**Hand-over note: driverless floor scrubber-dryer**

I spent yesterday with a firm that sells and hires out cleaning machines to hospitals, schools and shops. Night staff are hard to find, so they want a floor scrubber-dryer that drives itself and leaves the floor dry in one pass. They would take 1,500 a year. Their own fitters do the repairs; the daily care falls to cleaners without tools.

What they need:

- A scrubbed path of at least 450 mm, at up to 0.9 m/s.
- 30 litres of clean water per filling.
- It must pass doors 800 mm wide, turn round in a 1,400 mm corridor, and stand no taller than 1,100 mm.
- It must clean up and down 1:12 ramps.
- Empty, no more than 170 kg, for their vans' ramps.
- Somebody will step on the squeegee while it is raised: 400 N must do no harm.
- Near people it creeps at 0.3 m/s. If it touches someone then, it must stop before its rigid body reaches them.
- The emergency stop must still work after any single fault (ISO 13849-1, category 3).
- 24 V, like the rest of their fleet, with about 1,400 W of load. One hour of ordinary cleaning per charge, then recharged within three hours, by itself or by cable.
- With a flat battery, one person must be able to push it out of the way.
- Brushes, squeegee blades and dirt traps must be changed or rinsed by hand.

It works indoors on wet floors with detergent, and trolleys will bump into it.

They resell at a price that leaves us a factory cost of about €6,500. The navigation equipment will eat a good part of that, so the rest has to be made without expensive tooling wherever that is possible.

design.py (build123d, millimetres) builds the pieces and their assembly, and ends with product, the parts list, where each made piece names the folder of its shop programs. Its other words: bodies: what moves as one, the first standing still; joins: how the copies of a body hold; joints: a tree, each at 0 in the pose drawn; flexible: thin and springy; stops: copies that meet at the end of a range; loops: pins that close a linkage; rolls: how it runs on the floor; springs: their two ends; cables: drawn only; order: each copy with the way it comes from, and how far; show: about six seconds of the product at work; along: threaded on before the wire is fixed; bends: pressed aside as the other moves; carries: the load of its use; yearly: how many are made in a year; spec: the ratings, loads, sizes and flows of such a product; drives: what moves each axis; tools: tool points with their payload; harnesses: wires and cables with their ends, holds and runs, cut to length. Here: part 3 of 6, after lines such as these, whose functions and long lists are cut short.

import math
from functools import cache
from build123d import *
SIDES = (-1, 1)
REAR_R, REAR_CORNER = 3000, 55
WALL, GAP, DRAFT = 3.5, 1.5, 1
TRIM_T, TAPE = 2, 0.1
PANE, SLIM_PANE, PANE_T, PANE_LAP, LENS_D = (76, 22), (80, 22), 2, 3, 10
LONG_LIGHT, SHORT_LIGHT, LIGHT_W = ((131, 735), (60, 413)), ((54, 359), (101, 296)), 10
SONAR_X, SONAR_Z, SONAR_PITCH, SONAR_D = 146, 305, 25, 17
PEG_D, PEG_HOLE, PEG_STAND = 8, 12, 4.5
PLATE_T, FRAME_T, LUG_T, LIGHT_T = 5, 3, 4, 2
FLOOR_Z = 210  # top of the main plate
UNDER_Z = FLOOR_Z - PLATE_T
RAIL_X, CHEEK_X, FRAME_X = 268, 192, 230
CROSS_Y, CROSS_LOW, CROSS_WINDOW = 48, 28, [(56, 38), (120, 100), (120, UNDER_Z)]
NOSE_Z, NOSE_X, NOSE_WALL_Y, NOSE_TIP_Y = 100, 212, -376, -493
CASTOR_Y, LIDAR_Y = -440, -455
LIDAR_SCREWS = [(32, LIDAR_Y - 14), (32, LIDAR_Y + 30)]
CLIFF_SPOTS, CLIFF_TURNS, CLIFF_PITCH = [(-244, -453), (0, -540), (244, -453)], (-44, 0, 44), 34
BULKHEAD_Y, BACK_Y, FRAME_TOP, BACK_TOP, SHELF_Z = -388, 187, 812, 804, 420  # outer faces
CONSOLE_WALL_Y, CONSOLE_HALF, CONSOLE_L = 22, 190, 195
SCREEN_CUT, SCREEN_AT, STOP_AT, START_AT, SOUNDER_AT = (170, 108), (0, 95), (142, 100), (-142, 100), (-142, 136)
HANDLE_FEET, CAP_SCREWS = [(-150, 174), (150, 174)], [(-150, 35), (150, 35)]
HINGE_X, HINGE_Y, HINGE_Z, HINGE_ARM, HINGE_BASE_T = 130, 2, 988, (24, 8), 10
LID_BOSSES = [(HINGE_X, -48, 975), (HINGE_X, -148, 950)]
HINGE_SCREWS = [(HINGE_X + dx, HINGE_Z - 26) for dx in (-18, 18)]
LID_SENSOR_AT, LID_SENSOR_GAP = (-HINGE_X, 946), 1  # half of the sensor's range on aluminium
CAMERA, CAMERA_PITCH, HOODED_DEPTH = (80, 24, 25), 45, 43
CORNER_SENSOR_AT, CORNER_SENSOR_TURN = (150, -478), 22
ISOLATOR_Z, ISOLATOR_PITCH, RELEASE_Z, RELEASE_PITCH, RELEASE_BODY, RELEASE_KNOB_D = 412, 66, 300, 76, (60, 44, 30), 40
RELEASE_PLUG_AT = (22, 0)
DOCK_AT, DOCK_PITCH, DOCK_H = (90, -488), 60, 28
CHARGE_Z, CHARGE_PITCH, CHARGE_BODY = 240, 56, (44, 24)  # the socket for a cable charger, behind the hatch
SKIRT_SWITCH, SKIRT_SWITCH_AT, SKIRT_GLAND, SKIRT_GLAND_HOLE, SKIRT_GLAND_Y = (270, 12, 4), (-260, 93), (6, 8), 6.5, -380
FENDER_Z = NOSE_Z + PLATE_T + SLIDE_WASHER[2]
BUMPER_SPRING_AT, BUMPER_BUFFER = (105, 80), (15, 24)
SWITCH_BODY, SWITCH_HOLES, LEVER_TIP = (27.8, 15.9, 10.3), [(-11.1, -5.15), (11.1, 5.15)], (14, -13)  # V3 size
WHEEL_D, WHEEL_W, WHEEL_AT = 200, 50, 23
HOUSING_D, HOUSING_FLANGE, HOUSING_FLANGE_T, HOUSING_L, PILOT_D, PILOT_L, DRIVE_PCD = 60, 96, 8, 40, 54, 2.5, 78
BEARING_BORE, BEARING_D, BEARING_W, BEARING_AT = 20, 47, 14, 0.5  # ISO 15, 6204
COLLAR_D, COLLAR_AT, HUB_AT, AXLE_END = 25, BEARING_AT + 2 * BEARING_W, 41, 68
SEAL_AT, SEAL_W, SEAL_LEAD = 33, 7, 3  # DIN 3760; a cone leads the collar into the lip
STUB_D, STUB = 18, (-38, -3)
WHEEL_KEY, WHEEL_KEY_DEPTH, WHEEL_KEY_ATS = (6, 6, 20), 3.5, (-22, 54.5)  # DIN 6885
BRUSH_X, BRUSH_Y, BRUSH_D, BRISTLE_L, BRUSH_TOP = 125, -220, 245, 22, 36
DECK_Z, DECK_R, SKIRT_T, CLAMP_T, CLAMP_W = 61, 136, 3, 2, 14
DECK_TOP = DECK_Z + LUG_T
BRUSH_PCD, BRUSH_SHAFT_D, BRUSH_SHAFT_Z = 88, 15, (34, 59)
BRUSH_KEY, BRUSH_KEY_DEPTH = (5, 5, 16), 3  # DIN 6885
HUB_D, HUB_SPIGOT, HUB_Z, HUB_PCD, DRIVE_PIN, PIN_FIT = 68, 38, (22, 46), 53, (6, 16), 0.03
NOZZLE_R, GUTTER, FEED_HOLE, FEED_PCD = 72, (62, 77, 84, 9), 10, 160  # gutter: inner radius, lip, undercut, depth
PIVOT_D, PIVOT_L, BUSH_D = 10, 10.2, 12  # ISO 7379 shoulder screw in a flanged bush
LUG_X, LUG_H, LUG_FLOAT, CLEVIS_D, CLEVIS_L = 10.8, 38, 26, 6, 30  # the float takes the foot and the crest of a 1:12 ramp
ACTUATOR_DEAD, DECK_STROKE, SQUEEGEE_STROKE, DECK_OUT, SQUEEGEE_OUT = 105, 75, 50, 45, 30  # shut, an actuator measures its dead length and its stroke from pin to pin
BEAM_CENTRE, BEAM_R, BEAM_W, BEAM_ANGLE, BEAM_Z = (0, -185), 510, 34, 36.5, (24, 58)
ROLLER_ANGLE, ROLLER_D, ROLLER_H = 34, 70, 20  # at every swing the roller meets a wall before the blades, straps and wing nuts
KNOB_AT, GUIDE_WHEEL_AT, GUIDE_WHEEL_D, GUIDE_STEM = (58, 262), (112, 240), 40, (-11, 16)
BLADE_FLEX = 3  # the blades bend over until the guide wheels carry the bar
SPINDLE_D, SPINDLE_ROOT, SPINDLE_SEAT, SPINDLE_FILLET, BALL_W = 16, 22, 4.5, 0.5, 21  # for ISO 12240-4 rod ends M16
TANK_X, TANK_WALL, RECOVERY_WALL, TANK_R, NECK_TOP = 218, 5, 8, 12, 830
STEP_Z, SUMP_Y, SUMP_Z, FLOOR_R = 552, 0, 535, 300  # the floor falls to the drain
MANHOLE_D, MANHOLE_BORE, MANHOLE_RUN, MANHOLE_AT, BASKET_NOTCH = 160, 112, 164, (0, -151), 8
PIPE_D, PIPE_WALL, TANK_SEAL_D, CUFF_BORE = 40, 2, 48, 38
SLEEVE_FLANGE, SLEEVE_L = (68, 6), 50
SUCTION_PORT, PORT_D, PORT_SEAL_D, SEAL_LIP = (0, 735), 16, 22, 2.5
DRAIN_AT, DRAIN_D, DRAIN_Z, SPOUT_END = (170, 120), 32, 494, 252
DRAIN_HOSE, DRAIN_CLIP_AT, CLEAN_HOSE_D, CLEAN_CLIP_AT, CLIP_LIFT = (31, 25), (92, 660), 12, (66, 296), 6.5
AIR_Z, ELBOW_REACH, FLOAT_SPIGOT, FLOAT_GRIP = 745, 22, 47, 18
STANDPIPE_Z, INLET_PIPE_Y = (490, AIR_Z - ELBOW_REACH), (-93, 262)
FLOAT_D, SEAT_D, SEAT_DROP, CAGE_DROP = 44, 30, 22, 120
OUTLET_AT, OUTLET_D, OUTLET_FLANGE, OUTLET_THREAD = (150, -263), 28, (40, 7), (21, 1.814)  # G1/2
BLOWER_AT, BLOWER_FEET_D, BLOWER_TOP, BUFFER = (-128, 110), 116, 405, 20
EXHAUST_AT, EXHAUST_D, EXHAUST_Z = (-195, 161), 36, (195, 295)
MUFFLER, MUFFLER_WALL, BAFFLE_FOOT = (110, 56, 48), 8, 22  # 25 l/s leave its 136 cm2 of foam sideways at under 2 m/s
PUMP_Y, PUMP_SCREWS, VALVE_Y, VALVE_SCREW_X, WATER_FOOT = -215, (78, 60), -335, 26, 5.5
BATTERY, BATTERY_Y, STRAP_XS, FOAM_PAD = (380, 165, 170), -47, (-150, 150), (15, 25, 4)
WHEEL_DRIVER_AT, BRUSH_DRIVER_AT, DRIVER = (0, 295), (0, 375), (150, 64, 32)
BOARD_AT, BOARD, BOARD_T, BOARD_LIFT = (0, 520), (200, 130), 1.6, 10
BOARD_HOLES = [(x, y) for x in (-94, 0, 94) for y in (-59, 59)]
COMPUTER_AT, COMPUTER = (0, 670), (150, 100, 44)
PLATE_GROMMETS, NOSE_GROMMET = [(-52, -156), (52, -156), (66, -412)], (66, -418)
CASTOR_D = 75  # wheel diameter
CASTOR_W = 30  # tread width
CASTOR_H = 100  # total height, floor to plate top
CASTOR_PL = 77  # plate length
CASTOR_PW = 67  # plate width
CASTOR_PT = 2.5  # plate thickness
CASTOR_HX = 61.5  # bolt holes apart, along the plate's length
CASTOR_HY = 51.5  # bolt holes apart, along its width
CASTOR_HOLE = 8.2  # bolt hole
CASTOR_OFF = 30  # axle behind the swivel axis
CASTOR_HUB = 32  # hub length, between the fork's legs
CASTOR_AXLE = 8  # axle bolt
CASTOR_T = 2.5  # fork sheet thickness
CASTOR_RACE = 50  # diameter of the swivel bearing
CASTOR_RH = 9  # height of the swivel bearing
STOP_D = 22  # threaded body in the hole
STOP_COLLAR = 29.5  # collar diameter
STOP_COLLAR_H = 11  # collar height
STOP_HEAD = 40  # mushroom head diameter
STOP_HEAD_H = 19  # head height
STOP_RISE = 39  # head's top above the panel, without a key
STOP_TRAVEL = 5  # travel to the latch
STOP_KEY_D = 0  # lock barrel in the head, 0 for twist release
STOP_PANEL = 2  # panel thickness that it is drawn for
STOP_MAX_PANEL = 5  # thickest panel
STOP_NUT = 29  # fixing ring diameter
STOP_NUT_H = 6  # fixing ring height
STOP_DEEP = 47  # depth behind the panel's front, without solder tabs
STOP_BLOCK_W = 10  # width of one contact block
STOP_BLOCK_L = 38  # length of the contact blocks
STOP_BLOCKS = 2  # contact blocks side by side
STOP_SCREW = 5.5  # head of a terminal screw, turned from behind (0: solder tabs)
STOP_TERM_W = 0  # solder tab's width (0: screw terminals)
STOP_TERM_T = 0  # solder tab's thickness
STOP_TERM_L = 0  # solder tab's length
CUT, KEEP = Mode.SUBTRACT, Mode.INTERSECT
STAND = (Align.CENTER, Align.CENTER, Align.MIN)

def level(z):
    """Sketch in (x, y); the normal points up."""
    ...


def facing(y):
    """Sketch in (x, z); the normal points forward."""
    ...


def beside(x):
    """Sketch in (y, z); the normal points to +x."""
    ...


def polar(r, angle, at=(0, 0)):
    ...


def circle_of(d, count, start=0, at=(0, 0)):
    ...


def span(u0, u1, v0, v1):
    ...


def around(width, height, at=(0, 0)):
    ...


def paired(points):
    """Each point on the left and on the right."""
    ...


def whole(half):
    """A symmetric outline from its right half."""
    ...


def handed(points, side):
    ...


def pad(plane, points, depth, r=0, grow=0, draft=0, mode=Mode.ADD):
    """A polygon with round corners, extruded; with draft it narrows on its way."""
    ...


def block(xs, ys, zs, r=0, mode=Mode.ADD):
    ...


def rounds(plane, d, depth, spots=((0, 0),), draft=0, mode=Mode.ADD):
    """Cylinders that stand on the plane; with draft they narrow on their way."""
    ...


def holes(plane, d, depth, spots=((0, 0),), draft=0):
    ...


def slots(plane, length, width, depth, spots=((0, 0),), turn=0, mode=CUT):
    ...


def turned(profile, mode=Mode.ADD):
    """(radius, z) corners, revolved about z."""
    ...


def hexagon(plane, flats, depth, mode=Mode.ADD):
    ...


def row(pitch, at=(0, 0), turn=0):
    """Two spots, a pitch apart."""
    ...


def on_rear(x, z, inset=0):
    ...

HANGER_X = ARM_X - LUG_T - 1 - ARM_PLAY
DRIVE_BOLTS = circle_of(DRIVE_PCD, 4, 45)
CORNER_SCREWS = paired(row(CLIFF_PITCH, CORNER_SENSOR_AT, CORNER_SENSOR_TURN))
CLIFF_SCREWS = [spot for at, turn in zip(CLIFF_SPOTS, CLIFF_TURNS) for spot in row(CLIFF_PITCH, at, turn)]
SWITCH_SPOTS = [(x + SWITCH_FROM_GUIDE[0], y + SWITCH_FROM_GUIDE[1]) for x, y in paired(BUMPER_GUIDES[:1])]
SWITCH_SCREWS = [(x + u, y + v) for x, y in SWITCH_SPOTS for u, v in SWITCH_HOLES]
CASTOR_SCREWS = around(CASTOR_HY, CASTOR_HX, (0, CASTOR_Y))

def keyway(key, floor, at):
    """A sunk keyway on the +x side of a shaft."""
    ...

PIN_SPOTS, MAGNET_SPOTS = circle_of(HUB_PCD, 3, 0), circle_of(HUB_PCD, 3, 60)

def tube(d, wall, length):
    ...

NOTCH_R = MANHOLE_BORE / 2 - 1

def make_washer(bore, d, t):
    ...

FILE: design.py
def make_key(width, height, length):  # DIN 6885 A
    with BuildPart() as key:
        slots(Plane.YZ, length, width, height, turn=90, mode=Mode.ADD)
    return key.part


def make_pin(d, length):
    with BuildPart() as pin:
        rounds(Plane.XY, d, length)
        chamfer(pin.edges().filter_by(GeomType.CIRCLE), 0.3)
    return pin.part


def make_inner_ring():
    with BuildPart() as ring:
        add(tube(28.6, (28.6 - BEARING_BORE) / 2, BEARING_W))
        chamfer(ring.edges().filter_by(GeomType.CIRCLE).sort_by(SortBy.RADIUS)[:2], 0.6)
    return ring.part


def make_outer_ring():
    with BuildPart() as ring:
        add(tube(BEARING_D, (BEARING_D - 28.8) / 2, BEARING_W))
        chamfer(ring.edges().filter_by(GeomType.CIRCLE).sort_by(SortBy.RADIUS)[-2:], 0.6)
    return ring.part


def make_circlip(bore, d, t, gap):
    with BuildPart() as clip:
        add(make_washer(bore, d, t))
        block((-gap / 2, gap / 2), (-d, 0), (0, t), mode=CUT)
    return clip.part


def make_lip_seal():
    shaft, bore = COLLAR_D / 2, BEARING_D / 2
    with BuildPart() as seal:
        turned([(shaft, 1), (shaft + 2, 1), (shaft + 3, SEAL_W - 2), (bore - 2, SEAL_W - 2), (bore - 2, 0), (bore, 0), (bore, SEAL_W), (shaft + 1, SEAL_W), (shaft, 3)])
    return seal.part


def make_standoff():
    with BuildPart() as post:
        hexagon(Plane.XY, 5.5, BOARD_LIFT)
        rounds(Plane.XY, 3, -6)
        holes(level(BOARD_LIFT), 3, -7)
    return post.part


def make_grommet(bore, hole, panel, bead=2):
    r, lip, t = hole / 2, hole / 2 + 2, SEAL_LIP
    with BuildPart() as grommet:
        turned([(bore / 2, -t), (r, -t), (r + bead, -1), (r + bead, 0), (r, 0), (r, panel), (lip, panel), (lip, panel + 1), (r, panel + t), (bore / 2, panel + t)])
    return grommet.part


def make_cover_peg(panel=FRAME_T):
    """Its stud goes into a cover's boss, and its bulb catches behind a grommet of the frame."""
    r, neck = PEG_D / 2, PEG_STAND + panel + SEAL_LIP
    with BuildPart() as peg:
        turned([(0, -11), (1.4, -11), (2.1, -9.5), (2.1, 0), (r, 0), (r, neck), (r + 0.7, neck + 1), (r + 0.7, neck + 2), (r - 1, neck + 4.5), (0, neck + 4.5)])
        hexagon(Plane.XY, 11, PEG_STAND - SEAL_LIP)
    return peg.part


WELD_NUTS = {5: (9, 4.2), 6: (10, 5), 8: (14, 6.5)}  # DIN 928: flats, height


def make_weld_nut(d):
    flats, height = WELD_NUTS[d]
    with BuildPart() as nut:
        pad(Plane.XY, around(flats, flats), height, 1)
        holes(Plane.XY, d, height)
    return nut.part


TIE_MOUNT_H = 5


def make_tie_mount():
    with BuildPart() as mount:
        pad(Plane.XY, around(19, 19), 1.5, 2)
        pad(Plane.XY, around(5, 11), TIE_MOUNT_H)
        pad(level(1.5), around(5, 6), 2, mode=CUT)
    return mount.part


def make_tank_pad():
    with BuildPart() as foot:
        turned([(0, 0), (12.5, 0), (10.5, -10), (0, -10)])
    return foot.part


def make_foam_pad():
    """As fitted, squeezed by a third."""
    with BuildPart() as foam:
        Box(*FOAM_PAD, align=STAND)
    return foam.part


def make_buffer():
    with BuildPart() as buffer:
        rounds(Plane.XY, BUFFER, BUFFER)
        rounds(level(BUFFER), 6, 8)
        holes(Plane.XY, 6, 9)
    return buffer.part


def make_edge_guard():
    """It grips a sheet's edge, which lies along y, where a harness goes round it."""
    with BuildPart() as guard:
        pad(facing(25), span(-3.5, 3.5, -8, 2.5), 50, 1.5)
        pad(facing(25), span(-FRAME_T / 2, FRAME_T / 2, -8, 0), 50, mode=CUT)
    return guard.part


def make_bumper_buffer():
    with BuildPart() as buffer:
        can(Plane.XY, *BUMPER_BUFFER, 2)
        rounds(Plane.XY, 4, -6)
    return buffer.part


def make_wing_nut():  # DIN 315, M5
    with BuildPart() as nut:
        rounds(Plane.XY, 11, 6.5, draft=12)
        for s in SIDES:
            pad(facing(1), handed([(3, 1), (9, 2), (13, 9), (11, 13), (7, 12), (3, 6)], s), 2)
        holes(Plane.XY, 5, 6.5)
    return nut.part


ROD_END_THREAD = (-26, -66)


def make_rod_end():
    with BuildPart() as end:
        rounds(facing(7.5), 42, 15)
        rounds(facing(BALL_W / 2), 21, BALL_W)
        rounds(Plane.XY, SPINDLE_D - 0.02, ROD_END_THREAD[1])
        holes(facing(BALL_W / 2), SPINDLE_D, BALL_W)
        for s in SIDES:
            holes(facing(s * BALL_W / 2), SPINDLE_D + 1.2, s * 0.6, draft=45)
    return end.part


def make_hose_clip(d):
    """Its jaws spring over the hose, which lies along y."""
    centre = (0, CLIP_LIFT + d / 2)
    with BuildPart() as clip:
        rounds(facing(8), d + 4, 16, [centre])
        pad(Plane.XY, around(14, 16), CLIP_LIFT + 3)
        holes(facing(8), d, 16, [centre])
        pad(facing(8), span(0.7 - d / 2, d / 2 - 0.7, centre[1], centre[1] + d), 16, mode=CUT)
        holes(level(3), 10, CLIP_LIFT)
        holes(Plane.XY, 5.5, 3)
    return clip.part


def make_star_knob():  # DIN 6336
    with BuildPart() as knob:
        rounds(level(13), 40, 13)
        holes(level(13), 12, 13, circle_of(44, 7))
        rounds(Plane.XY, 16, 13)
        rounds(Plane.XY, 8, -20)
    return knob.part


# Bought drives
def can(plane, d, length, edge=3):
    """A motor's can with a rounded far end."""
    with BuildPart() as body:
        rounds(plane, d, length)
        fillet(body.edges().filter_by(GeomType.CIRCLE).sort_by_distance(plane.origin)[-1], edge)
    add(body.part)


def make_drive_gearbox():
    face = level(-PLATE_T)
    with BuildPart() as box:
        can(face, 92, -55)
        rounds(face, PILOT_D, 2)
        holes(face.offset(2), 32.2, -42)
        holes(face, 8, -16, DRIVE_BOLTS)
    return box.part


def make_drive_output():
    with BuildPart() as shaft:
        rounds(level(-3.5), 32, -41.3)
        holes(level(-3.5), STUB_D, -36)
        block((0, STUB_D / 2 + 2.8), (-WHEEL_KEY[0] / 2, WHEEL_KEY[0] / 2), (-39.5, -3.5), mode=CUT)
    return shaft.part


DRIVE_SOCKET = Plane((*polar(46, 45), -112), (0, 0, 1), (1, 1, 0))
BRAKE_CABLE_AT = (40, 0, -140)


def make_drive_motor():
    with BuildPart() as motor:
        can(level(-60), 80, -75)
        for z in range(-122, -70, 8):
            turned(span(38, 41, z, z + 3), CUT)
        pad(DRIVE_SOCKET, around(40, 22), -16, 3)  # one socket serves motor, brake and encoder
        socket(DRIVE_SOCKET, "Deutsch 12")
    return motor.part


def make_drive_brake():
    with BuildPart() as brake:
        can(level(-135), 70, -28)
        rounds(Plane(BRAKE_CABLE_AT, z_dir=(-1, 0, 0)), 9, 8)  # the release cable's sheath seats here, and its wire lifts the armature
    return brake.part


RELEASE_SOCKET = Plane((*RELEASE_PLUG_AT, 0), (1, 0, 0), (0, 0, -1))


def make_brake_release():
    """Unlocked, a quarter turn draws both cables and goes over centre, so that the machine can be pushed without power.
    Its two contacts lie in the two channels of the stop chain, and open before the brakes lift."""
    with BuildPart() as case:
        ears(RELEASE_PITCH, 24, 5.5)
        pad(Plane.XY, around(*RELEASE_BODY[:2]), RELEASE_BODY[2], 6)
        holes(level(RELEASE_BODY[2]), 12.2, -24)
        socket(RELEASE_SOCKET, "Micro-Fit 2x2")
    return case.part


def make_release_knob():
    with BuildPart() as knob:
        rounds(level(RELEASE_BODY[2] - 23.8), 12, 24)
        can(level(RELEASE_BODY[2] + 0.2), RELEASE_KNOB_D, 20)
        slots(level(RELEASE_BODY[2] + 18), RELEASE_KNOB_D - 2, 10, 20, turn=90, mode=Mode.ADD)
        rounds(level(RELEASE_BODY[2] + 18), 16, 20)  # lock barrel
        slots(level(RELEASE_BODY[2] + 38), 8, 2, -16, turn=90)
    return knob.part


def make_drive_encoder():
    with BuildPart() as encoder:
        can(level(-163), 50, -14)
    return encoder.part


def make_wheel_centre():
    rim, out, end = WHEEL_D / 2 - 14, WHEEL_AT + WHEEL_W, AXLE_END + 0.5
    with BuildPart() as centre:
        turned([(10, HUB_AT + 0.6), (10.6, HUB_AT), (22, HUB_AT), (26, 55), (rim - 8, 57), (rim - 6, WHEEL_AT), (rim, WHEEL_AT), (rim, out), (rim - 6, out), (rim - 9, 64), (26, 64), (22, end), (10, end)])
        block((0, BEARING_BORE / 2 + 2.8), (-WHEEL_KEY[0] / 2, WHEEL_KEY[0] / 2), (HUB_AT, end), mode=CUT)
        holes(level(50), 26, 20, circle_of(104, 4, 45))
    return centre.part


def make_tyre():
    with BuildPart() as tyre:
        turned(span(WHEEL_D / 2 - 14, WHEEL_D / 2, WHEEL_AT, WHEEL_AT + WHEEL_W))
        fillet(tyre.edges().filter_by(GeomType.CIRCLE).sort_by(SortBy.RADIUS)[-2:], 6)
    return tyre.part


def make_brush_gearbox():
    face = level(DECK_TOP)
    with BuildPart() as box:
        rounds(face, 102, 12)
        can(face, 88, 55)
        rounds(face, 40, -2.5)
        holes(level(DECK_Z), 20.2, 34)
        holes(face, 6, 12, circle_of(BRUSH_PCD, 4, 45))
    return box.part


def make_brush_motor():
    with BuildPart() as motor:
        can(level(DECK_TOP + 55), 80, 120, 8)
        rounds(level(DECK_TOP + 175), 16, 5)  # lead gland
    return motor.part


BRUSH_KEY_Z = sum(BRUSH_SHAFT_Z) / 2

def make_brush_shaft():
    end, shoulder = BRUSH_SHAFT_Z
    with BuildPart() as shaft:
        rounds(level(end), BRUSH_SHAFT_D - 0.02, shoulder - end)
        chamfer(shaft.edges().sort_by(Axis.Z)[0], 0.5)
        rounds(level(shoulder), 20, 35.8)
        keyway(BRUSH_KEY, BRUSH_SHAFT_D / 2 - BRUSH_KEY_DEPTH, BRUSH_KEY_Z)
        holes(level(end), 6, 14)
    return shaft.part


def make_brush_back():
    """The spin drives the water under the gutter's lip, to its widest place, and there the feed holes begin."""
    top, (inner, lip, undercut, depth) = level(BRUSH_TOP), GUTTER
    with BuildPart() as back:
        can(level(BRISTLE_L), BRUSH_D - 12, BRUSH_TOP - BRISTLE_L, 5)
        holes(top, HUB_SPIGOT + 0.4, -20)
        holes(top, HUB_D + 4, -3)
        holes(top, DRIVE_PIN[0] + 0.3, -8, PIN_SPOTS)
        turned([(inner, BRUSH_TOP), (inner, BRUSH_TOP - depth), (undercut, BRUSH_TOP - depth), (undercut - 1, BRUSH_TOP - 4), (lip, BRUSH_TOP - 2), (lip, BRUSH_TOP)], CUT)
        holes(top.offset(3 - depth), FEED_HOLE, -20, circle_of(FEED_PCD, 12))
    return back.part


def make_brush_ring():
    with BuildPart() as ring:
        turned(span(HUB_SPIGOT / 2 + 0.8, HUB_D / 2 + 2, BRUSH_TOP - 3, BRUSH_TOP))
        holes(level(BRUSH_TOP), DRIVE_PIN[0] + 0.3, -3, PIN_SPOTS)
    return ring.part


def make_bristles():
    inner = (FEED_PCD + FEED_HOLE) / 2 + 1
    with BuildPart() as bristles:
        turned([(inner + 1, 0), (BRUSH_D / 2, 0), (BRUSH_D / 2 - 9, BRISTLE_L), (inner, BRISTLE_L)])
        for turn in range(0, 180, 10):
            slots(Plane.XY, BRUSH_D + 10, 4, BRISTLE_L - 3, turn=turn)  # rows of tufts
    return bristles.part


ACTUATOR_SOCKET = Plane((-22, 30, -29), (0, 1, 0), (-1, 0, 0))


def make_actuator(stroke):
    """It hangs from its upper pin, which lies along x; the motor is at +y."""
    with BuildPart() as case:
        slots(level(-14), 82, 44, -30, [(0, 19)], 90, Mode.ADD)
        fillet(case.edges().filter_by(Plane.XY), 2.5)
        slots(beside(-10), 40, 20, 20, [(0, -10)], 90, Mode.ADD)
        holes(beside(-10), CLEVIS_D + 0.2, 20)
        can(level(-44), 33, -42 - stroke)
        can(Plane((0, 38, -44)), 34, -58)
        round_socket(ACTUATOR_SOCKET)
        holes(level(-42), 20.3, -50 - stroke)
    return case.part


def make_actuator_rod(stroke):
    shut = ACTUATOR_DEAD + stroke
    with BuildPart() as rod:
        can(level(shut - 44), 20, 34 - shut, 2)
        holes(beside(-11), CLEVIS_D + 0.2, 22)
    return rod.part


def make_wall_roller():
    with BuildPart() as roller:
        rounds(level(2), ROLLER_D, ROLLER_H + 4)
        fillet(roller.edges().filter_by(GeomType.CIRCLE), 5)
        rounds(Plane.XY, 20, 2)
        holes(level(ROLLER_H), 40, 6)
        holes(Plane.XY, PIVOT_D + 0.2, ROLLER_H)
    return roller.part


GUIDE_DROP = BEAM_Z[1] - GUIDE_WHEEL_D / 2 - BLADE_FLEX


def make_guide_fork():
    """Two nuts on its stem set the wheel's height, and take up the blades' wear."""
    crown, top = GUIDE_STEM
    with BuildPart() as fork:
        pad(level(crown), around(20.4, 22), -2)
        for x in (-10.2, 8.2):
            pad(beside(x), whole([(7, -GUIDE_DROP - 7), (11, crown - 2)]), 2)
        rounds(beside(-12), 6, 24, [(0, -GUIDE_DROP)])
        rounds(level(crown), 8, top - crown)
    return fork.part


def make_guide_wheel():
    with BuildPart() as wheel:
        rounds(beside(-8), GUIDE_WHEEL_D, 16, [(0, -GUIDE_DROP)])
        fillet(wheel.edges().filter_by(GeomType.CIRCLE), 5)
        holes(beside(-8), 6.2, 16, [(0, -GUIDE_DROP)])
    return wheel.part


def make_hinge_base():
    back, half = CONSOLE_WALL_Y - HINGE_Y, HINGE_ARM[0] / 2
    with BuildPart() as base:
        pad(facing(back), span(-26, 26, -34, 7), HINGE_BASE_T, 3)
        for x in (-half - 8, half + 0.2):
            slots(beside(x), back + 7, 14, 7.8, [((back - 7) / 2, 0)], mode=Mode.ADD)
        rounds(beside(-half - 8), 8, 2 * half + 16)
        holes(facing(back), 5, HINGE_BASE_T, [(x - HINGE_X, z - HINGE_Z) for x, z in HINGE_SCREWS])
    return base.part


def make_hinge_arm():
    """A gooseneck, which swings the lid clear of the cap's edge."""
    (width, t), seats = HINGE_ARM, [(y - HINGE_Y, z - HINGE_Z) for _, y, z in LID_BOSSES]
    (y0, z0), (y1, z1) = seats
    back = [(y0 + 10, z0), (y0 - 10, z0), (y1 + 10, z1), (y1 - 10, z1)]
    with BuildPart() as arm:
        with BuildSketch(beside(-width / 2)):
            SlotArc(Edge.make_circle(43, Plane.XY, 205, 270), t)
            with Locations((0, -23.5)):
                Rectangle(t, 47)
            Circle(7)
            Circle(4.05, mode=CUT)
        extrude(amount=width, dir=(1, 0, 0))
        pad(beside(-width / 2), [*back, *((y, z - t) for y, z in reversed(back))], width)
        for y, z in seats:
            holes(level(z), 4.5, -t, [(0, y)])
    return arm.part


def make_handle():
    x = HANDLE_FEET[1][0]
    with BuildPart() as handle:
        with BuildLine(Plane.XZ) as path:
            FilletPolyline((22 - x, 4), (30 - x, 50), (x - 30, 50), (x - 22, 4), radius=22)
        with BuildSketch(Plane(path.line @ 0, z_dir=path.line % 0)):
            Circle(11)
        sweep()
        slots(Plane.XY, 54, 28, 8, row(2 * x - 28), mode=Mode.ADD)
        holes(Plane.XY, 6.6, 8, row(2 * x))
    return handle.part


# Bought plumbing
def pipe_bend(plane, corners, r, d):
    """A round bar along a path with bends of radius r."""
    with BuildLine(plane) as path:
        FilletPolyline(*corners, radius=r)
    with BuildSketch(Plane(path.line @ 0, z_dir=path.line % 0)) as section:
        Circle(d / 2)
    return Solid.sweep(section.sketch.face(), path.wire())


BLOWER_SOCKETS = {plug: Plane((*polar(44, turn), z), (0, 0, 1), (*polar(1, turn), 0)) for plug, turn, z in (("XT60", -60, 262), ("Superseal 2", 0, 290))}


def make_blower():
    base, way = FLOOR_Z + BUFFER, Vector(EXHAUST_AT) - Vector(BLOWER_AT)
    exhaust = (Plane((0, 0, 0), way, way.cross(Vector(0, 0, 1))), [(0, base + 112), (way.length, base + 112), (way.length, EXHAUST_Z[1])], 24)
    with BuildPart() as blower:
        for turn in (90, 210, 330):
            slots(level(base), 78, 22, 8, [polar(29, turn)], turn, Mode.ADD)
        holes(level(base), 6, 8, circle_of(BLOWER_FEET_D, 3, 90))
        rounds(level(base), 88, 85)
        can(level(base + 85), 138, 62, 14)
        rounds(level(base + 140), PIPE_D, BLOWER_TOP - base - 140)
        holes(level(BLOWER_TOP), PIPE_D - 4, -75)
        add(pipe_bend(*exhaust, EXHAUST_D))
        add(pipe_bend(*exhaust, EXHAUST_D - 5), mode=CUT)
        for plug, face in BLOWER_SOCKETS.items():
            socket(face, plug)
    return blower.part


def make_exhaust_hose():
    """It leads the wet air into the muffler under the chassis."""
    return tube(EXHAUST_D + 4, 3, EXHAUST_Z[1] - EXHAUST_Z[0] + 15)


def make_muffler():
    """As fitted, squeezed by 2."""
    length, width, height = MUFFLER
    with BuildPart() as foam:
        slots(Plane.XY, length, width, height, mode=Mode.ADD)
        slots(Plane.XY, length - 2 * MUFFLER_WALL, width - 2 * MUFFLER_WALL, height)
    return foam.part


def make_float_valve():
    """The cage hangs under a seat that faces down. Its rubber cuff pulls off the pipe by hand, for rinsing."""
    with BuildPart() as valve:
        can(level(-CAGE_DROP - 3), FLOAT_D + 12, CAGE_DROP + 29, 4)
        rounds(facing(0), PIPE_D, -FLOAT_SPIGOT)
        turned([(0, -CAGE_DROP), (FLOAT_D / 2 + 0.5, -CAGE_DROP), (FLOAT_D / 2 + 0.5, -SEAT_DROP), (SEAT_D / 2, -SEAT_DROP), (SEAT_D / 2, -19), (23, -19), (23, 22), (0, 22)], CUT)
        holes(facing(0), PIPE_D - 2 * PIPE_WALL, -FLOAT_SPIGOT)
        for turn in range(0, 180, 45):
            slots(level(-CAGE_DROP), 90, 10, CAGE_DROP - SEAT_DROP - 5, turn=turn)
    return valve.part


FLOAT_Z = AIR_Z - CAGE_DROP + FLOAT_D / 2
FLOAT_RISE = round(AIR_Z - SEAT_DROP - math.sqrt(FLOAT_D ** 2 - SEAT_D ** 2) / 2 - FLOAT_Z, 2)


def make_float_cuff():
    return tube(CUFF_BORE + 6, 3, 2 * FLOAT_GRIP)


def make_float_ball():
    with BuildPart() as ball:
        Sphere(FLOAT_D / 2)
    return ball.part


def make_air_elbow():
    reach = 2 * ELBOW_REACH
    path = (Plane.YZ, [(-reach, 0), (0, 0), (0, -reach)], 25)
    with BuildPart() as elbow:
        add(pipe_bend(*path, PIPE_D + 8))
        add(pipe_bend(*path, PIPE_D - 2 * PIPE_WALL), mode=CUT)
        holes(facing(-ELBOW_REACH), PIPE_D + 0.1, ELBOW_REACH)
        holes(level(-ELBOW_REACH), PIPE_D + 0.1, -ELBOW_REACH)
    return elbow.part


def make_basket():
    r = MANHOLE_BORE / 2
    with BuildPart() as basket:
        turned([(0, -150), (r - 6, -150), (r - 0.5, 0), (r + 3.5, 0), (r + 3.5, 1), (r - 1.5, 1), (r - 7, -149), (0, -149)])
        for s in SIDES:
            block(sorted((s * 14, s * 70)), (-70, 70), (-21, 2), mode=CUT)  # it hangs by two ears, under the cover's dish
        rounds(level(1), BASKET_NOTCH - 3, -7, [(0, -NOTCH_R - 1)])
        holes(facing(r + 5), PIPE_D + 12, 25, [(0, SUCTION_PORT[1] - NECK_TOP)])
        holes(level(-150), 5, 1, [*circle_of(30, 6), *circle_of(60, 12), *circle_of(84, 18)])  # mesh
    return basket.part


def make_suction_elbow():
    """Its socket goes on the inlet pipe's end; the hose comes from below."""
    with BuildPart() as elbow:
        with BuildLine(Plane.YZ) as path:
            FilletPolyline((-22, 0), (42, 0), (42, -65), radius=34)
        with BuildSketch(facing(-22)):
            Circle(PIPE_D / 2 + 4)
            Circle(PIPE_D / 2 - PIPE_WALL, mode=CUT)
        sweep(path=path.line)
        holes(facing(0), CUFF_BORE, 22)
    return elbow.part


def make_hose_cuff():
    r = CUFF_BORE / 2
    with BuildPart() as cuff:
        turned([(r, -25), (r + 1.5, -28), (r + 5, -28), (r + 6, 25), (r, 25)])
    return cuff.part


def make_blower_hose():
    r, length, cuff = CUFF_BORE / 2, STANDPIPE_Z[0] - BLOWER_TOP, 15
    folds = [(r + 2 + 3 * (k % 2), z) for k, z in enumerate(range(4, length, 4))]
    with BuildPart() as hose:
        turned([(r, -cuff), (r + 4, -cuff), (r + 4, 0), *folds, (r + 4, length), (r + 4, length + cuff), (r + 1.5, length + cuff), (r, length + cuff - 3)])
    return hose.part


def make_drain_spout():
    """It is welded into the sump's floor, flush inside, and ends outside the covers."""
    drop, bore = DRAIN_Z - SUMP_Z, DRAIN_HOSE[1]
    path = (Plane.YZ, [(0, RECOVERY_WALL), (0, drop), (SPOUT_END - DRAIN_AT[1], drop)], 26)
    with BuildPart() as spout:
        add(pipe_bend(*path, DRAIN_D))
        rounds(Plane.XY, 48, -6)
        add(pipe_bend(*path, bore), mode=CUT)
    return spout.part


VALVE_OUTLET, VALVE_THREAD = (24, -55), 14


def make_drain_valve():
    """An angle valve on the spout's end, with its hose tail downward."""
    (y, z), bore = VALVE_OUTLET, DRAIN_HOSE[1]
    with BuildPart() as valve:
        can(facing(-VALVE_THREAD), 44, -60)
        rounds(Plane.XY, bore + 1, z, [(0, y)])
        holes(facing(-VALVE_THREAD), DRAIN_D, -VALVE_THREAD - 1.6)
        holes(facing(0), bore, -8)
        holes(level(z), bore - 3, 38, [(0, y)])
        rounds(facing(46), 12, -5)
        slots(facing(51), 40, 12, -8, mode=Mode.ADD)  # wing handle, shut
    return valve.part


DRAIN_CLIP_SEAT = Plane(on_rear(*DRAIN_CLIP_AT), (-REAR_R, DRAIN_CLIP_AT[0], 0), (DRAIN_CLIP_AT[0], REAR_R, 0))


def make_drain_hose():
    start = Vector(DRAIN_AT[0], SPOUT_END + VALVE_OUTLET[0])
    x, y, _ = DRAIN_CLIP_SEAT.from_local_coords((0, 0, CLIP_LIFT + DRAIN_HOSE[0] / 2))
    way = Vector(x, y) - start
    path = (Plane(start, way, way.cross(Vector(0, 0, 1))), [(0, DRAIN_Z + VALVE_OUTLET[1] + 25), (0, 335), (way.length, 335), (way.length, 770)], 40)
    with BuildPart() as hose:
        add(pipe_bend(*path, DRAIN_HOSE[0]))
        add(pipe_bend(*path, DRAIN_HOSE[1]), mode=CUT)
    return hose.part


def barbed_spigot(wall):
    """For a grommet seal in a tank's wall."""
    r, grip = PORT_D / 2, wall + 2 * SEAL_LIP
    turned([(0, 0), (r, 0), (r, -grip), (r + 0.4, -grip - 0.3), (r + 0.4, -grip - 1), (r - 1, -grip - 4), (0, -grip - 4)])


def make_tank_boss():
    """It is spin-welded into the clean tank's floor, flush inside."""
    with BuildPart() as boss:
        rounds(Plane.XY, *OUTLET_FLANGE)
        rounds(Plane.XY, OUTLET_D, OUTLET_FLANGE[1] + TANK_WALL)
        holes(Plane.XY, OUTLET_THREAD[0], OUTLET_FLANGE[1] + TANK_WALL)
    return boss.part


def make_inlet_sleeve():
    """Its flange is spin-welded to the recovery tank, and the inlet pipe is fused into it on a jig that aims it at the basket."""
    with BuildPart() as sleeve:
        rounds(Plane.XY, *SLEEVE_FLANGE)
        rounds(Plane.XY, TANK_SEAL_D, -SLEEVE_L)
        holes(level(SLEEVE_FLANGE[1]), PIPE_D, -SLEEVE_L - SLEEVE_FLANGE[1])
        chamfer([*sleeve.edges().group_by(Axis.Z)[0], *sleeve.edges().group_by(Axis.Z)[-1]], 1)
    return sleeve.part


COCK_PORT, COCK_DRAIN, PLUG_GRIP = (-62, 0, -28), (0, 0, -60), 16


def make_tank_cock():
    """Three ways: to the strainer and pump, as drawn; shut; and down to the drain hose."""
    port = [COCK_PORT[1:]]
    with BuildPart() as cock:
        rounds(Plane.XY, OUTLET_THREAD[0], 11)
        hexagon(Plane.XY, 30, -10)
        pad(level(-10), around(30, 30), -36, 4)
        rounds(Plane(COCK_DRAIN), 20, 14)
        rounds(beside(15), 10, 4, port)
        slots(beside(19), 36, 10, 7, port, mode=Mode.ADD)
        holes(level(11), 12, COCK_PORT[2] - 17)
        holes(beside(0), 8, -15, port)
        holes(Plane(COCK_DRAIN), 7.5, 14)
    return cock.part


def make_hose_plug():
    """It shuts the clean tank's drain hose, and parks its end in a clip."""
    with BuildPart() as plug:
        can(Plane.XY, CLEAN_HOSE_D, 2 * PLUG_GRIP, 1)
        can(level(2 * PLUG_GRIP - 6), 16, 8, 2)
    return plug.part


def make_strainer():
    """Its bowl unscrews by hand once the cock is shut."""
    x, _, z = COCK_PORT
    with BuildPart() as strainer:
        rounds(beside(x), 20, -x - 15, [(0, z)])
        can(Plane((-38, 0, z + 13)), 32, -68, 6)
        holes(beside(x), 8, -x - 15, [(0, z)])
    return strainer.part


def make_level_sensor(wall):
    with BuildPart() as sensor:
        barbed_spigot(wall)
        rounds(level(-9 - wall), 10, -6, draft=30)
        rounds(Plane.XY, 24, 6)
        socket(level(6), "JST PH 3")
    return sensor.part


def make_pump():
    """It hangs under the shelf."""
    with BuildPart() as pump:
        pad(Plane.XY, around(PUMP_SCREWS[0] + 14, PUMP_SCREWS[1] + 14), -WATER_FOOT, 6)
        holes(Plane.XY, 4.5, -WATER_FOOT, around(*PUMP_SCREWS))
        can(Plane((0, -20, -30), z_dir=(0, 1, 0)), 52, 80)
        pad(facing(-20), span(-30, 30, -60, -2), 40, 8)
        holes(facing(-60), 8, -12, [(0, -32)])
        holes(beside(30), 8, -12, [(-48, -32)])
        socket(Plane(PUMP_SOCKET, UP, LEFT), "JST VH 2")
    return pump.part


def make_water_valve():
    with BuildPart() as valve:
        slots(Plane.XY, 2 * VALVE_SCREW_X + 14, 24, -WATER_FOOT, mode=Mode.ADD)
        holes(Plane.XY, 4.5, -WATER_FOOT, row(2 * VALVE_SCREW_X))
        pad(level(-5), around(38, 26), -38, 4)
        can(level(-43), 28, -34)
        holes(beside(-19), 8, 38, [(0, -32)])
        holes(facing(13), 8, 7, [(0, -32)])
        socket(Plane(VALVE_SOCKET, UP, LEFT), "JST VH 2")
    return valve.part


def make_nozzle():
    with BuildPart() as nozzle:
        rounds(Plane.XY, 10, -12)
        hexagon(Plane.XY, 14, 20)
        holes(level(-12), 4, 32)
        holes(level(20), 8, -14)
    return nozzle.part


# Bought electrics
PLUGS = {"SB175": (54, 25, 22), "SB50": (35.5, 16, 15), "XT90": (21, 10, 10), "XT60": (15.5, 8.2, 8), "USB-C": (9, 3.5, 6.5), "USB-A": (13, 5.5, 12), "RJ45": (11.7, 6.6, 13),
         "Micro-Fit 2x2": (6.9, 6.9, 6), "Mini-Fit 2x1": (9.6, 5.4, 9), "Mini-Fit 2x5": (22.2, 9.6, 9), "Deutsch 12": (33.5, 16, 14), "Superseal 2": (14, 13, 12), "JST XH 3": (9.8, 5.7, 5),
         "Powerpole 2": (15.8, 7.9, 8), "Mini-Fit 2x2": (9.6, 9.6, 9), "Superseal 4": (26, 13, 12), "JST XH 7": (19.8, 5.7, 5), "JST PH 2": (5.8, 4.5, 4.5),
         "JST PH 3": (7.8, 4.5, 4.5), "JST XH 2": (7.3, 5.7, 5), "JST VH 2": (7.9, 8.5, 7)}
SOCKETS = {  # on each unit's face: name, plug, place
    "Wheel driver": {"left": ("Mini-Fit 2x5", (-50, -16)), "right": ("Mini-Fit 2x5", (50, -16)), "power": ("XT90", (45, 18)), "can": ("JST XH 7", (-45, 18))},
    "Brush driver": {"left": ("Mini-Fit 2x1", (-62, -16)), "right": ("Mini-Fit 2x1", (62, -16)), "power": ("XT90", (45, 18)), "can": ("JST XH 3", (-45, 18))},
    # Each way of the fuse box has a plug of its own kind, so that no drive can be fed ahead of the contactor, or by another's fuse.
    "Fuse box": {"blower": ("XT60", (14, -32)), "charge": ("SB50", (11, -16.5)), "wheels": ("XT90", (14, 0)), "brushes": ("Powerpole 2", (14, 17)), "board": ("Mini-Fit 2x2", (14, 32))},
}
COMPUTER_SOCKETS = {"camera1": ("USB-A", 1, 36), "camera4": ("USB-A", 1, 16), "camera2": ("USB-A", 1, -16), "camera3": ("USB-A", 1, -36),
                    "screen": ("USB-C", -1, 36), "camera5": ("USB-A", -1, 18), "lidar": ("RJ45", -1, -8), "control": ("Micro-Fit 2x2", -1, -30)}  # plug, end, height
COMPUTER_SOCKET_H = 24
BATTERY_SOCKET, BATTERY_DATA = Plane((105, BATTERY[1] / 2, 135), (-1, 0, 0), (0, 1, 0)), Plane((-65, -BATTERY[1] / 2, 115), (1, 0, 0), (0, -1, 0))
FUSE_BOX, FUSE_BOX_STUDS = (64, 82, 58), [(-20, y) for y in (-30, 0, 30)]
COIL_SOCKET = Plane((26, 0, 25), (0, 1, 0), (1, 0, 0))
PUMP_SOCKET, VALVE_SOCKET = (-30, -40, -32), (-19, 0, -17)
STUD_PITCH, MAIN_FUSE_H, CONTACTOR_H = 30, 18, 58


def socket(plane, plug, at=(0, 0)):
    width, height, depth = PLUGS[plug]
    pad(plane, around(width + 0.4, height + 0.4, at), -depth, mode=CUT)
    if plug in ("SB175", "SB50", "XT90", "XT60", "Powerpole 2", "RJ45", "Deutsch 12", "Superseal 2", "Superseal 4"):
        pad(plane.offset(-1), around(width - 4, 1.5, at), 1 - depth)  # contacts


def round_socket(plane):
    """M8, IEC 61076-2-104"""
    holes(plane, 11.4, -7)
    rounds(plane.offset(-1), 5, -6)  # contacts


def ears(pitch, width, hole, turn=0, t=3):
    slots(Plane.XY, pitch + 14, width, t, turn=turn, mode=Mode.ADD)
    holes(Plane.XY, hole, t, row(pitch, turn=turn))


def make_battery():
    with BuildPart() as battery:
        Box(*BATTERY, align=STAND)
        fillet(battery.edges(), 6)
        socket(BATTERY_SOCKET, "SB175")
        round_socket(BATTERY_DATA)
    return battery.part


def make_main_fuse():
    with BuildPart() as holder:
        ears(66, 24, 5.5)
        pad(Plane.XY, around(50, 24), MAIN_FUSE_H, 4)
        rounds(level(MAIN_FUSE_H), 6, 10, row(STUD_PITCH))
    return holder.part


def make_charge_diode():
    with BuildPart() as diode:
        ears(66, 24, 5.5)
        pad(Plane.XY, around(50, 30), MAIN_FUSE_H, 2)
        rounds(level(MAIN_FUSE_H), 6, 10, row(STUD_PITCH))
    return diode.part


def make_contactor():
    with BuildPart() as contactor:
        ears(66, 30, 5.5)
        can(Plane.XY, 52, CONTACTOR_H)
        rounds(level(CONTACTOR_H), 6, 10, row(STUD_PITCH))
        pad(COIL_SOCKET, around(32, 19), -12, 3)
        socket(COIL_SOCKET, "Superseal 4")
    return contactor.part


def make_fuse_box():
    with BuildPart() as box:
        ears(96, 24, 5.5, 90)
        pad(Plane.XY, around(*FUSE_BOX[:2]), FUSE_BOX[2], 4)
        rounds(level(FUSE_BOX[2]), 6, 10, FUSE_BOX_STUDS)
        pad(beside(FUSE_BOX[0] / 2), span(-34, 34, 26, FUSE_BOX[2] - 3), 4, 3)  # sealed lid over the blade fuses
        slots(beside(FUSE_BOX[0] / 2), 36, 3, 11, [(0, 46)], mode=Mode.ADD)  # its grip
        for plug, at in SOCKETS["Fuse box"].values():
            socket(level(FUSE_BOX[2]), plug, at)
    return box.part


def make_main_switch():
    with BuildPart() as switch:
        ears(ISOLATOR_PITCH, 60, 5.5)
        rounds(Plane.XY, 50, -26)
        rounds(level(-26), 6, -10, row(STUD_PITCH, turn=90))
        can(level(3), 44, 12)
        slots(level(15), 42, 10, 14, turn=90, mode=Mode.ADD)
    return switch.part


def make_dock_block():
    with BuildPart() as dock:
        ears(DOCK_PITCH, 24, 5.5)
        pad(Plane.XY, around(44, 40), DOCK_H, 5)
        chamfer(dock.faces().sort_by(Axis.Z)[-1].edges(), 3)
        holes(Plane.XY, 12, DOCK_H)
    return dock.part


def make_charge_socket():
    with BuildPart() as case:
        ears(CHARGE_PITCH, 16, 4.5)
        pad(level(-18), around(*CHARGE_BODY), 40, 2)
        socket(level(22), "SB50")
    return case.part


def make_dock_contact():
    with BuildPart() as contact:
        pad(level(DOCK_H), around(36, 30), 3, 3)
        rounds(level(DOCK_H), 12, -DOCK_H - 10)
        rounds(level(-10), 6, -12)
    return contact.part


def motor_driver(name):
    with BuildPart() as driver:
        ears(DRIVER[0] + 16, 30, 5.5)
        pad(Plane.XY, around(*DRIVER[:2]), DRIVER[2], 3)
        slots(level(DRIVER[2]), DRIVER[1] + 8, 4, -8, [(x, 0) for x in range(-28, 29, 8)], 90)  # fins
        for plug, at in SOCKETS[name].values():
            socket(level(DRIVER[2]), plug, at)
    return driver.part


def make_wheel_driver():
    return motor_driver("Wheel driver")


def make_brush_driver():
    return motor_driver("Brush driver")


def make_computer():
    with BuildPart() as computer:
        ears(COMPUTER[0] + 16, 60, 5.5)
        pad(Plane.XY, around(*COMPUTER[:2]), COMPUTER[2], 3)
        slots(level(COMPUTER[2]), COMPUTER[1] + 8, 4, -8, [(x, 0) for x in range(-64, 65, 8)], 90)  # fins
        for plug, end, height in COMPUTER_SOCKETS.values():
            socket(Plane((end * COMPUTER[0] / 2, height, COMPUTER_SOCKET_H), (0, 0, 1), (end, 0, 0)), plug)
    return computer.part


def make_controller_board():
    with BuildPart() as board:
        pad(Plane.XY, around(*BOARD), BOARD_T)
        holes(Plane.XY, 3.2, BOARD_T, BOARD_HOLES)
    return board.part


def make_screen():
    with BuildPart() as screen:
        pad(Plane.XY, around(*SCREEN_CUT), 3, 2, 9)
        pad(Plane.XY, around(*SCREEN_CUT), -22, 3.5, -0.4)
        socket(Plane((0, 0, -22), (1, 0, 0), (0, 0, -1)), "USB-C", (0, -30))
    return screen.part


def make_start_button():
    with BuildPart() as button:
        can(Plane.XY, 28, 4, 1.5)
        can(level(4), 18, 2, 1)
        rounds(Plane.XY, STOP_D, -32)
        socket(Plane((0, 0, -32), RIGHT, DOWN), "JST XH 2")
    return button.part


def make_camera(depth=CAMERA[2]):
    with BuildPart() as camera:
        slots(Plane.XY, *CAMERA[:2], depth, mode=Mode.ADD)
        pad(Plane.XY, span(20, CAMERA[0] / 2, -8, 8), depth - 4)
        holes(level(depth), LENS_D, -1.5, [(x, 0) for x in (-24, 0, 24)])
        holes(Plane.XY, 3, 6, row(CAMERA_PITCH))
        socket(Plane((CAMERA[0] / 2, 0, 10), (0, 1, 0), (1, 0, 0)), "USB-C")
    return camera.part


def make_lidar():
    """It hangs under the main plate and scans 150 above the floor."""
    with BuildPart() as lidar:
        pad(Plane.XY, around(84, 84), -34, 8)
        can(level(-34), 84, -45, 6)
        holes(Plane.XY, 5, -9, [(x, y - LIDAR_Y) for x, y in paired(LIDAR_SCREWS)])
        socket(Plane.XY, "RJ45")
    return lidar.part


def make_range_sensor():
    with BuildPart() as sensor:
        ears(CLIFF_PITCH, 14, 4.5)
        pad(Plane.XY, around(22, 14), 20, 2)
        holes(level(20), 6, -1, row(10))
    return sensor.part


def make_corner_sensor():
    with BuildPart() as sensor:
        ears(CLIFF_PITCH, 14, 4.5)
        pad(Plane.XY, around(22, 14), 28, 2)
        holes(facing(-7), 6, -1, row(10, (0, 17)))
    return sensor.part


def make_sonar():
    with BuildPart() as sonar:
        can(Plane.XY, SONAR_D + 3.5, 1.2, 0.8)
        turned(span(SONAR_D / 2 - 1, SONAR_D / 2 - 0.2, 0.4, 1.3), CUT)
        rounds(Plane.XY, SONAR_D, -14)
        socket(Plane((0, 0, -14), RIGHT, DOWN), "JST PH 3")
    return sonar.part


def make_light_bar(length):
    with BuildPart() as bar:
        pad(level(-WALL - TAPE), around(length - 6, LIGHT_W + 2), -4)
    return bar.part


def make_bumper_switch():
    with BuildPart() as switch:
        pad(Plane.XY, around(*SWITCH_BODY[:2]), -SWITCH_BODY[2], 1.5)
        holes(Plane.XY, 3.1, -SWITCH_BODY[2], SWITCH_HOLES)
        add(make_switch_lever(), mode=CUT)
    return switch.part


def make_switch_lever():
    """At rest a guide screw's head holds it pressed; the switch opens as the bumper moves away, or if its wire breaks."""
    face, (x, y) = -SWITCH_BODY[1] / 2, LEVER_TIP
    with BuildPart() as lever:
        pad(level(-3.2), [(-8.5, face + 6), (-8.2, face + 6), (-8.2, face), (x, y + 0.3), (x, y), (-8.5, face - 0.3)], -4.3)
    return lever.part


SKIRT_GLAND_AT = (SKIRT_GLAND_Y - SKIRT_SWITCH_AT[0], 0)


def make_skirt_switch():
    """It closes wherever it is pressed; its lead leaves by a gland in its back."""
    with BuildPart() as ribbon:
        pad(Plane.XY, around(*SKIRT_SWITCH[:2]), SKIRT_SWITCH[2], 2)
        rounds(Plane.XY, SKIRT_GLAND[0], -SKIRT_GLAND[1], [SKIRT_GLAND_AT])
    return ribbon.part


def make_sounder():
    with BuildPart() as sounder:
        can(Plane.XY, 29, 14, 4)
        holes(level(14), 2.5, -3, [(0, 0), *circle_of(12, 6)])
        rounds(Plane.XY, STOP_D, -32)
        socket(Plane((0, 0, -32), RIGHT, DOWN), "JST PH 2")
    return sounder.part


def make_lid_sensor():
    reach = CONSOLE_WALL_Y + FRAME_T - HINGE_Y - HINGE_ARM[1] / 2 - LID_SENSOR_GAP
    with BuildPart() as sensor:
        rounds(level(18), 8, -18 - reach)
        hexagon(Plane.XY, 13, 4)  # its rear nut sets the gap at the hinge's arm
    return sensor.part


def make_castor_plate():
    with BuildPart() as plate:
        with Locations((0, 0, -CASTOR_PT / 2)):
            Box(CASTOR_PL, CASTOR_PW, CASTOR_PT)
        fillet(plate.edges().filter_by(Axis.Z), 2.5 * CASTOR_PT)
        with GridLocations(CASTOR_HX, CASTOR_HY, 2, 2):
            Hole(CASTOR_HOLE / 2)
        with Locations((0, 0, -CASTOR_PT)):  # upper ball race
            Cone(0.36 * CASTOR_RACE, 0.46 * CASTOR_RACE, 0.45 * CASTOR_RH, rotation=(180, 0, 0), align=(Align.CENTER, Align.CENTER, Align.MIN))
        floor = CASTOR_PT + CASTOR_RH + CASTOR_T
        with Locations((0, 0, -floor / 2 - 0.2)):  # king pin, riveted under the fork
            Cylinder(CASTOR_AXLE / 2 + 1, floor + 0.4)
        with Locations((0, 0, -floor - 0.2)):
            Cone(0.8 * CASTOR_AXLE + 1, 0.6 * CASTOR_AXLE, 0.3 * CASTOR_AXLE, rotation=(180, 0, 0), align=(Align.CENTER, Align.CENTER, Align.MIN))
        Cylinder(0.8 * CASTOR_AXLE, CASTOR_PT, mode=Mode.SUBTRACT)  # the pin's head lies sunk in the plate
    return plate.part


def make_castor_fork():
    top, axle = -CASTOR_PT - CASTOR_RH, CASTOR_D / 2 - CASTOR_H
    with BuildPart() as fork:
        with BuildSketch(Plane.YZ):  # bent sheet: a crown and two legs
            with Locations((0, top - CASTOR_H)):
                RectangleRounded(CASTOR_HUB + 2 * CASTOR_T, 2 * CASTOR_H, 2.5 * CASTOR_T)
                RectangleRounded(CASTOR_HUB, 2 * CASTOR_H - 2 * CASTOR_T, 1.5 * CASTOR_T, mode=Mode.SUBTRACT)
        extrude(amount=2 * CASTOR_D, both=True)
        with BuildSketch(Plane.XZ):  # outline from the side
            with Locations((-CASTOR_OFF, axle)):
                Circle(1.3 * CASTOR_AXLE)
            with Locations((0, top - CASTOR_RH / 2)):
                Rectangle(CASTOR_RACE, CASTOR_RH)
            make_hull()
        extrude(amount=CASTOR_D, both=True, mode=Mode.INTERSECT)
        with Locations((0, 0, top)):  # lower ball race
            Cone(CASTOR_RACE / 2, 0.46 * CASTOR_RACE, 0.5 * CASTOR_RH, align=(Align.CENTER, Align.CENTER, Align.MIN))
        with Locations((0, 0, top)):
            Cylinder(CASTOR_AXLE / 2 + 1.1, 3 * CASTOR_RH, mode=Mode.SUBTRACT)
        with Locations(Location((-CASTOR_OFF, 0, axle), (90, 0, 0))):
            Cylinder(CASTOR_AXLE / 2, CASTOR_HUB + 2 * CASTOR_T + 1.6 * CASTOR_AXLE)
        for side in (-1, 1):  # bolt head and nut
            with BuildSketch(Plane((-CASTOR_OFF, side * (CASTOR_HUB / 2 + CASTOR_T), axle), (1, 0, 0), (0, side, 0))):
                RegularPolygon(0.8 * CASTOR_AXLE, 6, major_radius=False)
            extrude(amount=0.65 * CASTOR_AXLE)
    return fork.part


def make_castor_wheel():
    with BuildPart() as wheel:
        with Locations(Location((-CASTOR_OFF, 0, CASTOR_D / 2 - CASTOR_H), (90, 0, 0))):
            Cylinder(CASTOR_D / 2, CASTOR_W)
        fillet(wheel.edges().filter_by(GeomType.CIRCLE), 0.16 * CASTOR_W)
        for side in (-1, 1):
            with Locations(Location((-CASTOR_OFF, side * CASTOR_W / 2, CASTOR_D / 2 - CASTOR_H), (90, 0, 0))):
                Cylinder(0.38 * CASTOR_D, 0.06 * CASTOR_W, mode=Mode.SUBTRACT)  # the rim lies in from the tread
                Cylinder(0.33 * CASTOR_D, 0.6 * CASTOR_W, mode=Mode.SUBTRACT)
        with Locations(Location((-CASTOR_OFF, 0, CASTOR_D / 2 - CASTOR_H), (90, 0, 0))):
            Cylinder(0.9 * CASTOR_AXLE + 2, CASTOR_HUB - 0.4)
            Cylinder(CASTOR_AXLE / 2 + 0.1, 2 * CASTOR_HUB, mode=Mode.SUBTRACT)
    return wheel.part


def make_stop_body():
    with BuildPart() as body:
        Cylinder(STOP_COLLAR / 2, STOP_COLLAR_H, align=(Align.CENTER, Align.CENTER, Align.MIN))
        fillet(body.edges().group_by(Axis.Z)[-1], 1.2)
        Cylinder(STOP_D / 2, STOP_MAX_PANEL + STOP_NUT_H + 2, rotation=(180, 0, 0), align=(Align.CENTER, Align.CENTER, Align.MIN))
        with Locations((0, 0, STOP_COLLAR_H)):
            Cylinder(0.41 * STOP_D + 0.15, 2 * STOP_TRAVEL + 2, mode=Mode.SUBTRACT)  # the head's stem slides here
    return body.part


def make_stop_head():
    with BuildPart() as head:
        with Locations((0, 0, STOP_RISE - STOP_HEAD_H / 2)):
            Cylinder(STOP_HEAD / 2, STOP_HEAD_H)
        fillet(head.edges().group_by(Axis.Z)[-1], 0.5 * STOP_HEAD_H)
        fillet(head.edges().group_by(Axis.Z)[0], 1.5)
        with Locations((0, 0, STOP_COLLAR_H - 0.8)):
            Cylinder(0.41 * STOP_D, STOP_RISE - STOP_COLLAR_H - 2, align=(Align.CENTER, Align.CENTER, Align.MIN))
        if STOP_KEY_D:
            with Locations((0, 0, STOP_RISE - 1)):
                Cylinder(STOP_KEY_D / 2, 5, align=(Align.CENTER, Align.CENTER, Align.MIN))
            with Locations((0, 0, STOP_RISE + 4)):
                Box(2, 0.55 * STOP_KEY_D, 6, mode=Mode.SUBTRACT)  # keyway
        else:
            with BuildSketch(Plane.XY.offset(STOP_RISE)):  # arrows that show the way to turn
                for a in (0, 120, 240):
                    SlotArc(CenterArc((0, 0), 0.19 * STOP_HEAD, a, 60), 0.035 * STOP_HEAD)
                    with Locations(Location((0.19 * STOP_HEAD * math.cos(math.radians(a)), 0.19 * STOP_HEAD * math.sin(math.radians(a)), 0), (0, 0, a + 30))):
                        RegularPolygon(0.07 * STOP_HEAD, 3)
            extrude(amount=-0.7, mode=Mode.SUBTRACT)
    return head.part


def make_stop_nut():
    with BuildPart() as nut:
        with Locations((0, 0, -STOP_PANEL - STOP_NUT_H / 2)):
            Cylinder(STOP_NUT / 2, STOP_NUT_H)
            with PolarLocations(STOP_NUT / 2, 12):
                Cylinder(0.05 * STOP_NUT, STOP_NUT_H, mode=Mode.SUBTRACT)
            Cylinder(STOP_D / 2, STOP_NUT_H, mode=Mode.SUBTRACT)
    return nut.part

def make_stop_contacts():
    top = -STOP_MAX_PANEL - STOP_NUT_H - 2
    with BuildPart() as contacts:
        with Locations((0, 0, top - 3)):
            Box(STOP_COLLAR, STOP_COLLAR, 6)  # coupling on the body's end
        fillet(contacts.edges().filter_by(Axis.Z), 2)
        with Locations((0, 0, (top - 6 - STOP_DEEP) / 2)):
            with GridLocations(STOP_BLOCK_W, 0, STOP_BLOCKS, 1):
                Box(STOP_BLOCK_W - 0.3, STOP_BLOCK_L, STOP_DEEP + top - 6)
        if STOP_SCREW:
            with GridLocations(STOP_BLOCK_W, STOP_BLOCK_L, STOP_BLOCKS, 2):
                with Locations((0, 0, 8 - STOP_DEEP)):
                    Box(4.5, 12, 4.5, mode=Mode.SUBTRACT)  # the wire goes in at the block's end
            with GridLocations(STOP_BLOCK_W, STOP_BLOCK_L - 10, STOP_BLOCKS, 2):
                with Locations((0, 0, -STOP_DEEP)):
                    Cylinder(STOP_SCREW / 2 + 0.5, 6, mode=Mode.SUBTRACT)
                with Locations((0, 0, 2.2 - STOP_DEEP)):
                    Cylinder(STOP_SCREW / 2, 2.4)  # terminal screw, sunk
                with Locations((0, 0, 1 - STOP_DEEP)):
                    Box(STOP_SCREW, 1, 1.6, mode=Mode.SUBTRACT)
        else:
            with Locations((0, 0, -STOP_DEEP - STOP_TERM_L / 2)):
                with GridLocations(STOP_BLOCK_W, STOP_BLOCK_L - 1.6 * STOP_TERM_W, STOP_BLOCKS, 2):
                    Box(STOP_TERM_W, STOP_TERM_T, STOP_TERM_L)
    return contacts.part


# Where each copy sits, and the body that it moves with
# Machine screws without a lock nut go in with medium threadlocker.
PLACES, BODIES, WELDED_NUTS = {}, {"frame": []}, {}
UP, DOWN, FRONT, REAR, RIGHT, LEFT = (0, 0, 1), (0, 0, -1), (0, -1, 0), (0, 1, 0), (1, 0, 0), (-1, 0, 0)
HANDS = {-1: "left", 1: "right"}


def fit(piece, places=(Location(),), body="frame"):
    """Notes copies of a piece and gives their names."""
    taken = PLACES.setdefault(piece, [])
    names = [f"{piece}-{len(taken) + k}" for k in range(1, len(places) + 1)]
    taken += places
    BODIES.setdefault(body, []).extend(names)
    return names


def unit(pieces, place=Location(), body="frame"):
    return [fit(piece, [place], body)[0] for piece in pieces]


def on(plane, spots=((0, 0),)):
    return [plane.location * Pos(*spot) for spot in spots]


def under(plane, spots=((0, 0),)):
    return [place * Rot(180, 0, 0) for place in on(plane, spots)]


def toward(way, points):
    return [Plane(point, z_dir=way).location for point in points]


def outward(x, spots, way=1):
    """On both flanks at (y, z), looking out, or in."""
    return [Plane((s * x, *spot), z_dir=(s * way, 0, 0)).location for s in SIDES for spot in spots]


def flanks(x, t):
    """For a pair of upright plates whose outer faces lie at x."""
    return [Pos(-x, 0, 0), Pos(x - t, 0, 0)]


def bolted(screw, places, grip, hosts, nut="Weld nut M5", body="frame"):
    """Screws, and behind each one's grip a nut that is welded to the host, or to the left or right one of two."""
    for place in places:
        host = hosts if isinstance(hosts, str) else hosts[place.position.X > 0]
        WELDED_NUTS.setdefault(host, []).extend(fit(nut, [place * Pos(0, 0, -grip) * Rot(180, 0, 0)], body))
    return fit(screw, places, body)


def pegged(places, grommet="Peg grommet", peg="Cover peg", body="frame"):
    """At each place on a sheet's outer face: a grommet in the sheet."""
    inward = [place * Rot(180, 0, 0) for place in places]
    return fit(grommet, inward, body), fit(peg, [place * Pos(0, 0, -PEG_STAND) for place in inward], body)


def placed(piece, shape):
    return [place * shape for place in PLACES[piece]]


floor_top, bulkhead_face, back_face = level(FLOOR_Z), facing(BULKHEAD_Y), facing(BACK_Y)
main_plate, nose, *rails = unit(["Main plate", "Nose", "Left rail", "Right rail"])
cheeks = fit("Cheek", flanks(CHEEK_X, PLATE_T))
cross_members = fit("Cross member", [Pos(0, -CROSS_Y, 0), Pos(0, CROSS_Y + LUG_T, 0)])
link_posts = fit("Link post", flanks(CHEEK_X, PLATE_T))
arm_hangers = fit("Arm hanger", flanks(HANGER_X, PLATE_T))
gallows_posts = fit("Deck gallows", flanks(LUG_X + LUG_T, LUG_T)) + fit("Squeegee gallows", flanks(LUG_X + LUG_T, LUG_T))
plate_grommets = fit("Chassis grommet", on(level(UNDER_Z), PLATE_GROMMETS))
nose_grommet = fit("Chassis grommet", on(level(NOSE_Z), [NOSE_GROMMET]))

castor_at = Pos(0, CASTOR_Y, NOSE_Z) * Rot(0, 0, -90)
castor = fit("Castor plate", [castor_at]) + fit("Castor fork", [castor_at], "castor fork") + fit("Castor wheel", [castor_at], "castor wheel")
castor_screws = bolted("Cap screw M8x16", under(level(NOSE_Z - CASTOR_PT), CASTOR_SCREWS), CASTOR_PT + PLATE_T, nose, "Weld nut M8")
lidar = fit("Lidar", [Pos(0, LIDAR_Y, UNDER_Z)])
lidar_screws = fit("Screw M5x12", on(floor_top, paired(LIDAR_SCREWS)))
cliff_sensors = fit("Cliff sensor", [Pos(*at, FENDER_Z) * Rot(0, 0, turn) * Rot(180, 0, 0) for at, turn in zip(CLIFF_SPOTS, CLIFF_TURNS)], "bumper")
cliff_screws = fit("Screw M4x8", under(level(FENDER_Z - 3), CLIFF_SCREWS), "bumper")
switch_places = [place * Rot(0, 0, 180) for place in on(level(NOSE_Z), SWITCH_SPOTS)]
bumper_switches, switch_levers = fit("Bumper switch", switch_places), fit("Switch lever", switch_places)
switch_screws = fit("Cap screw M3x16", under(level(NOSE_Z - SWITCH_BODY[2]), SWITCH_SCREWS))
corner_sensors = fit("Corner sensor", [place * Rot(0, 0, s * CORNER_SENSOR_TURN) for s, place in zip(SIDES, on(floor_top, paired([CORNER_SENSOR_AT])))])
corner_screws = fit("Screw M4x8", on(floor_top.offset(3), CORNER_SCREWS))
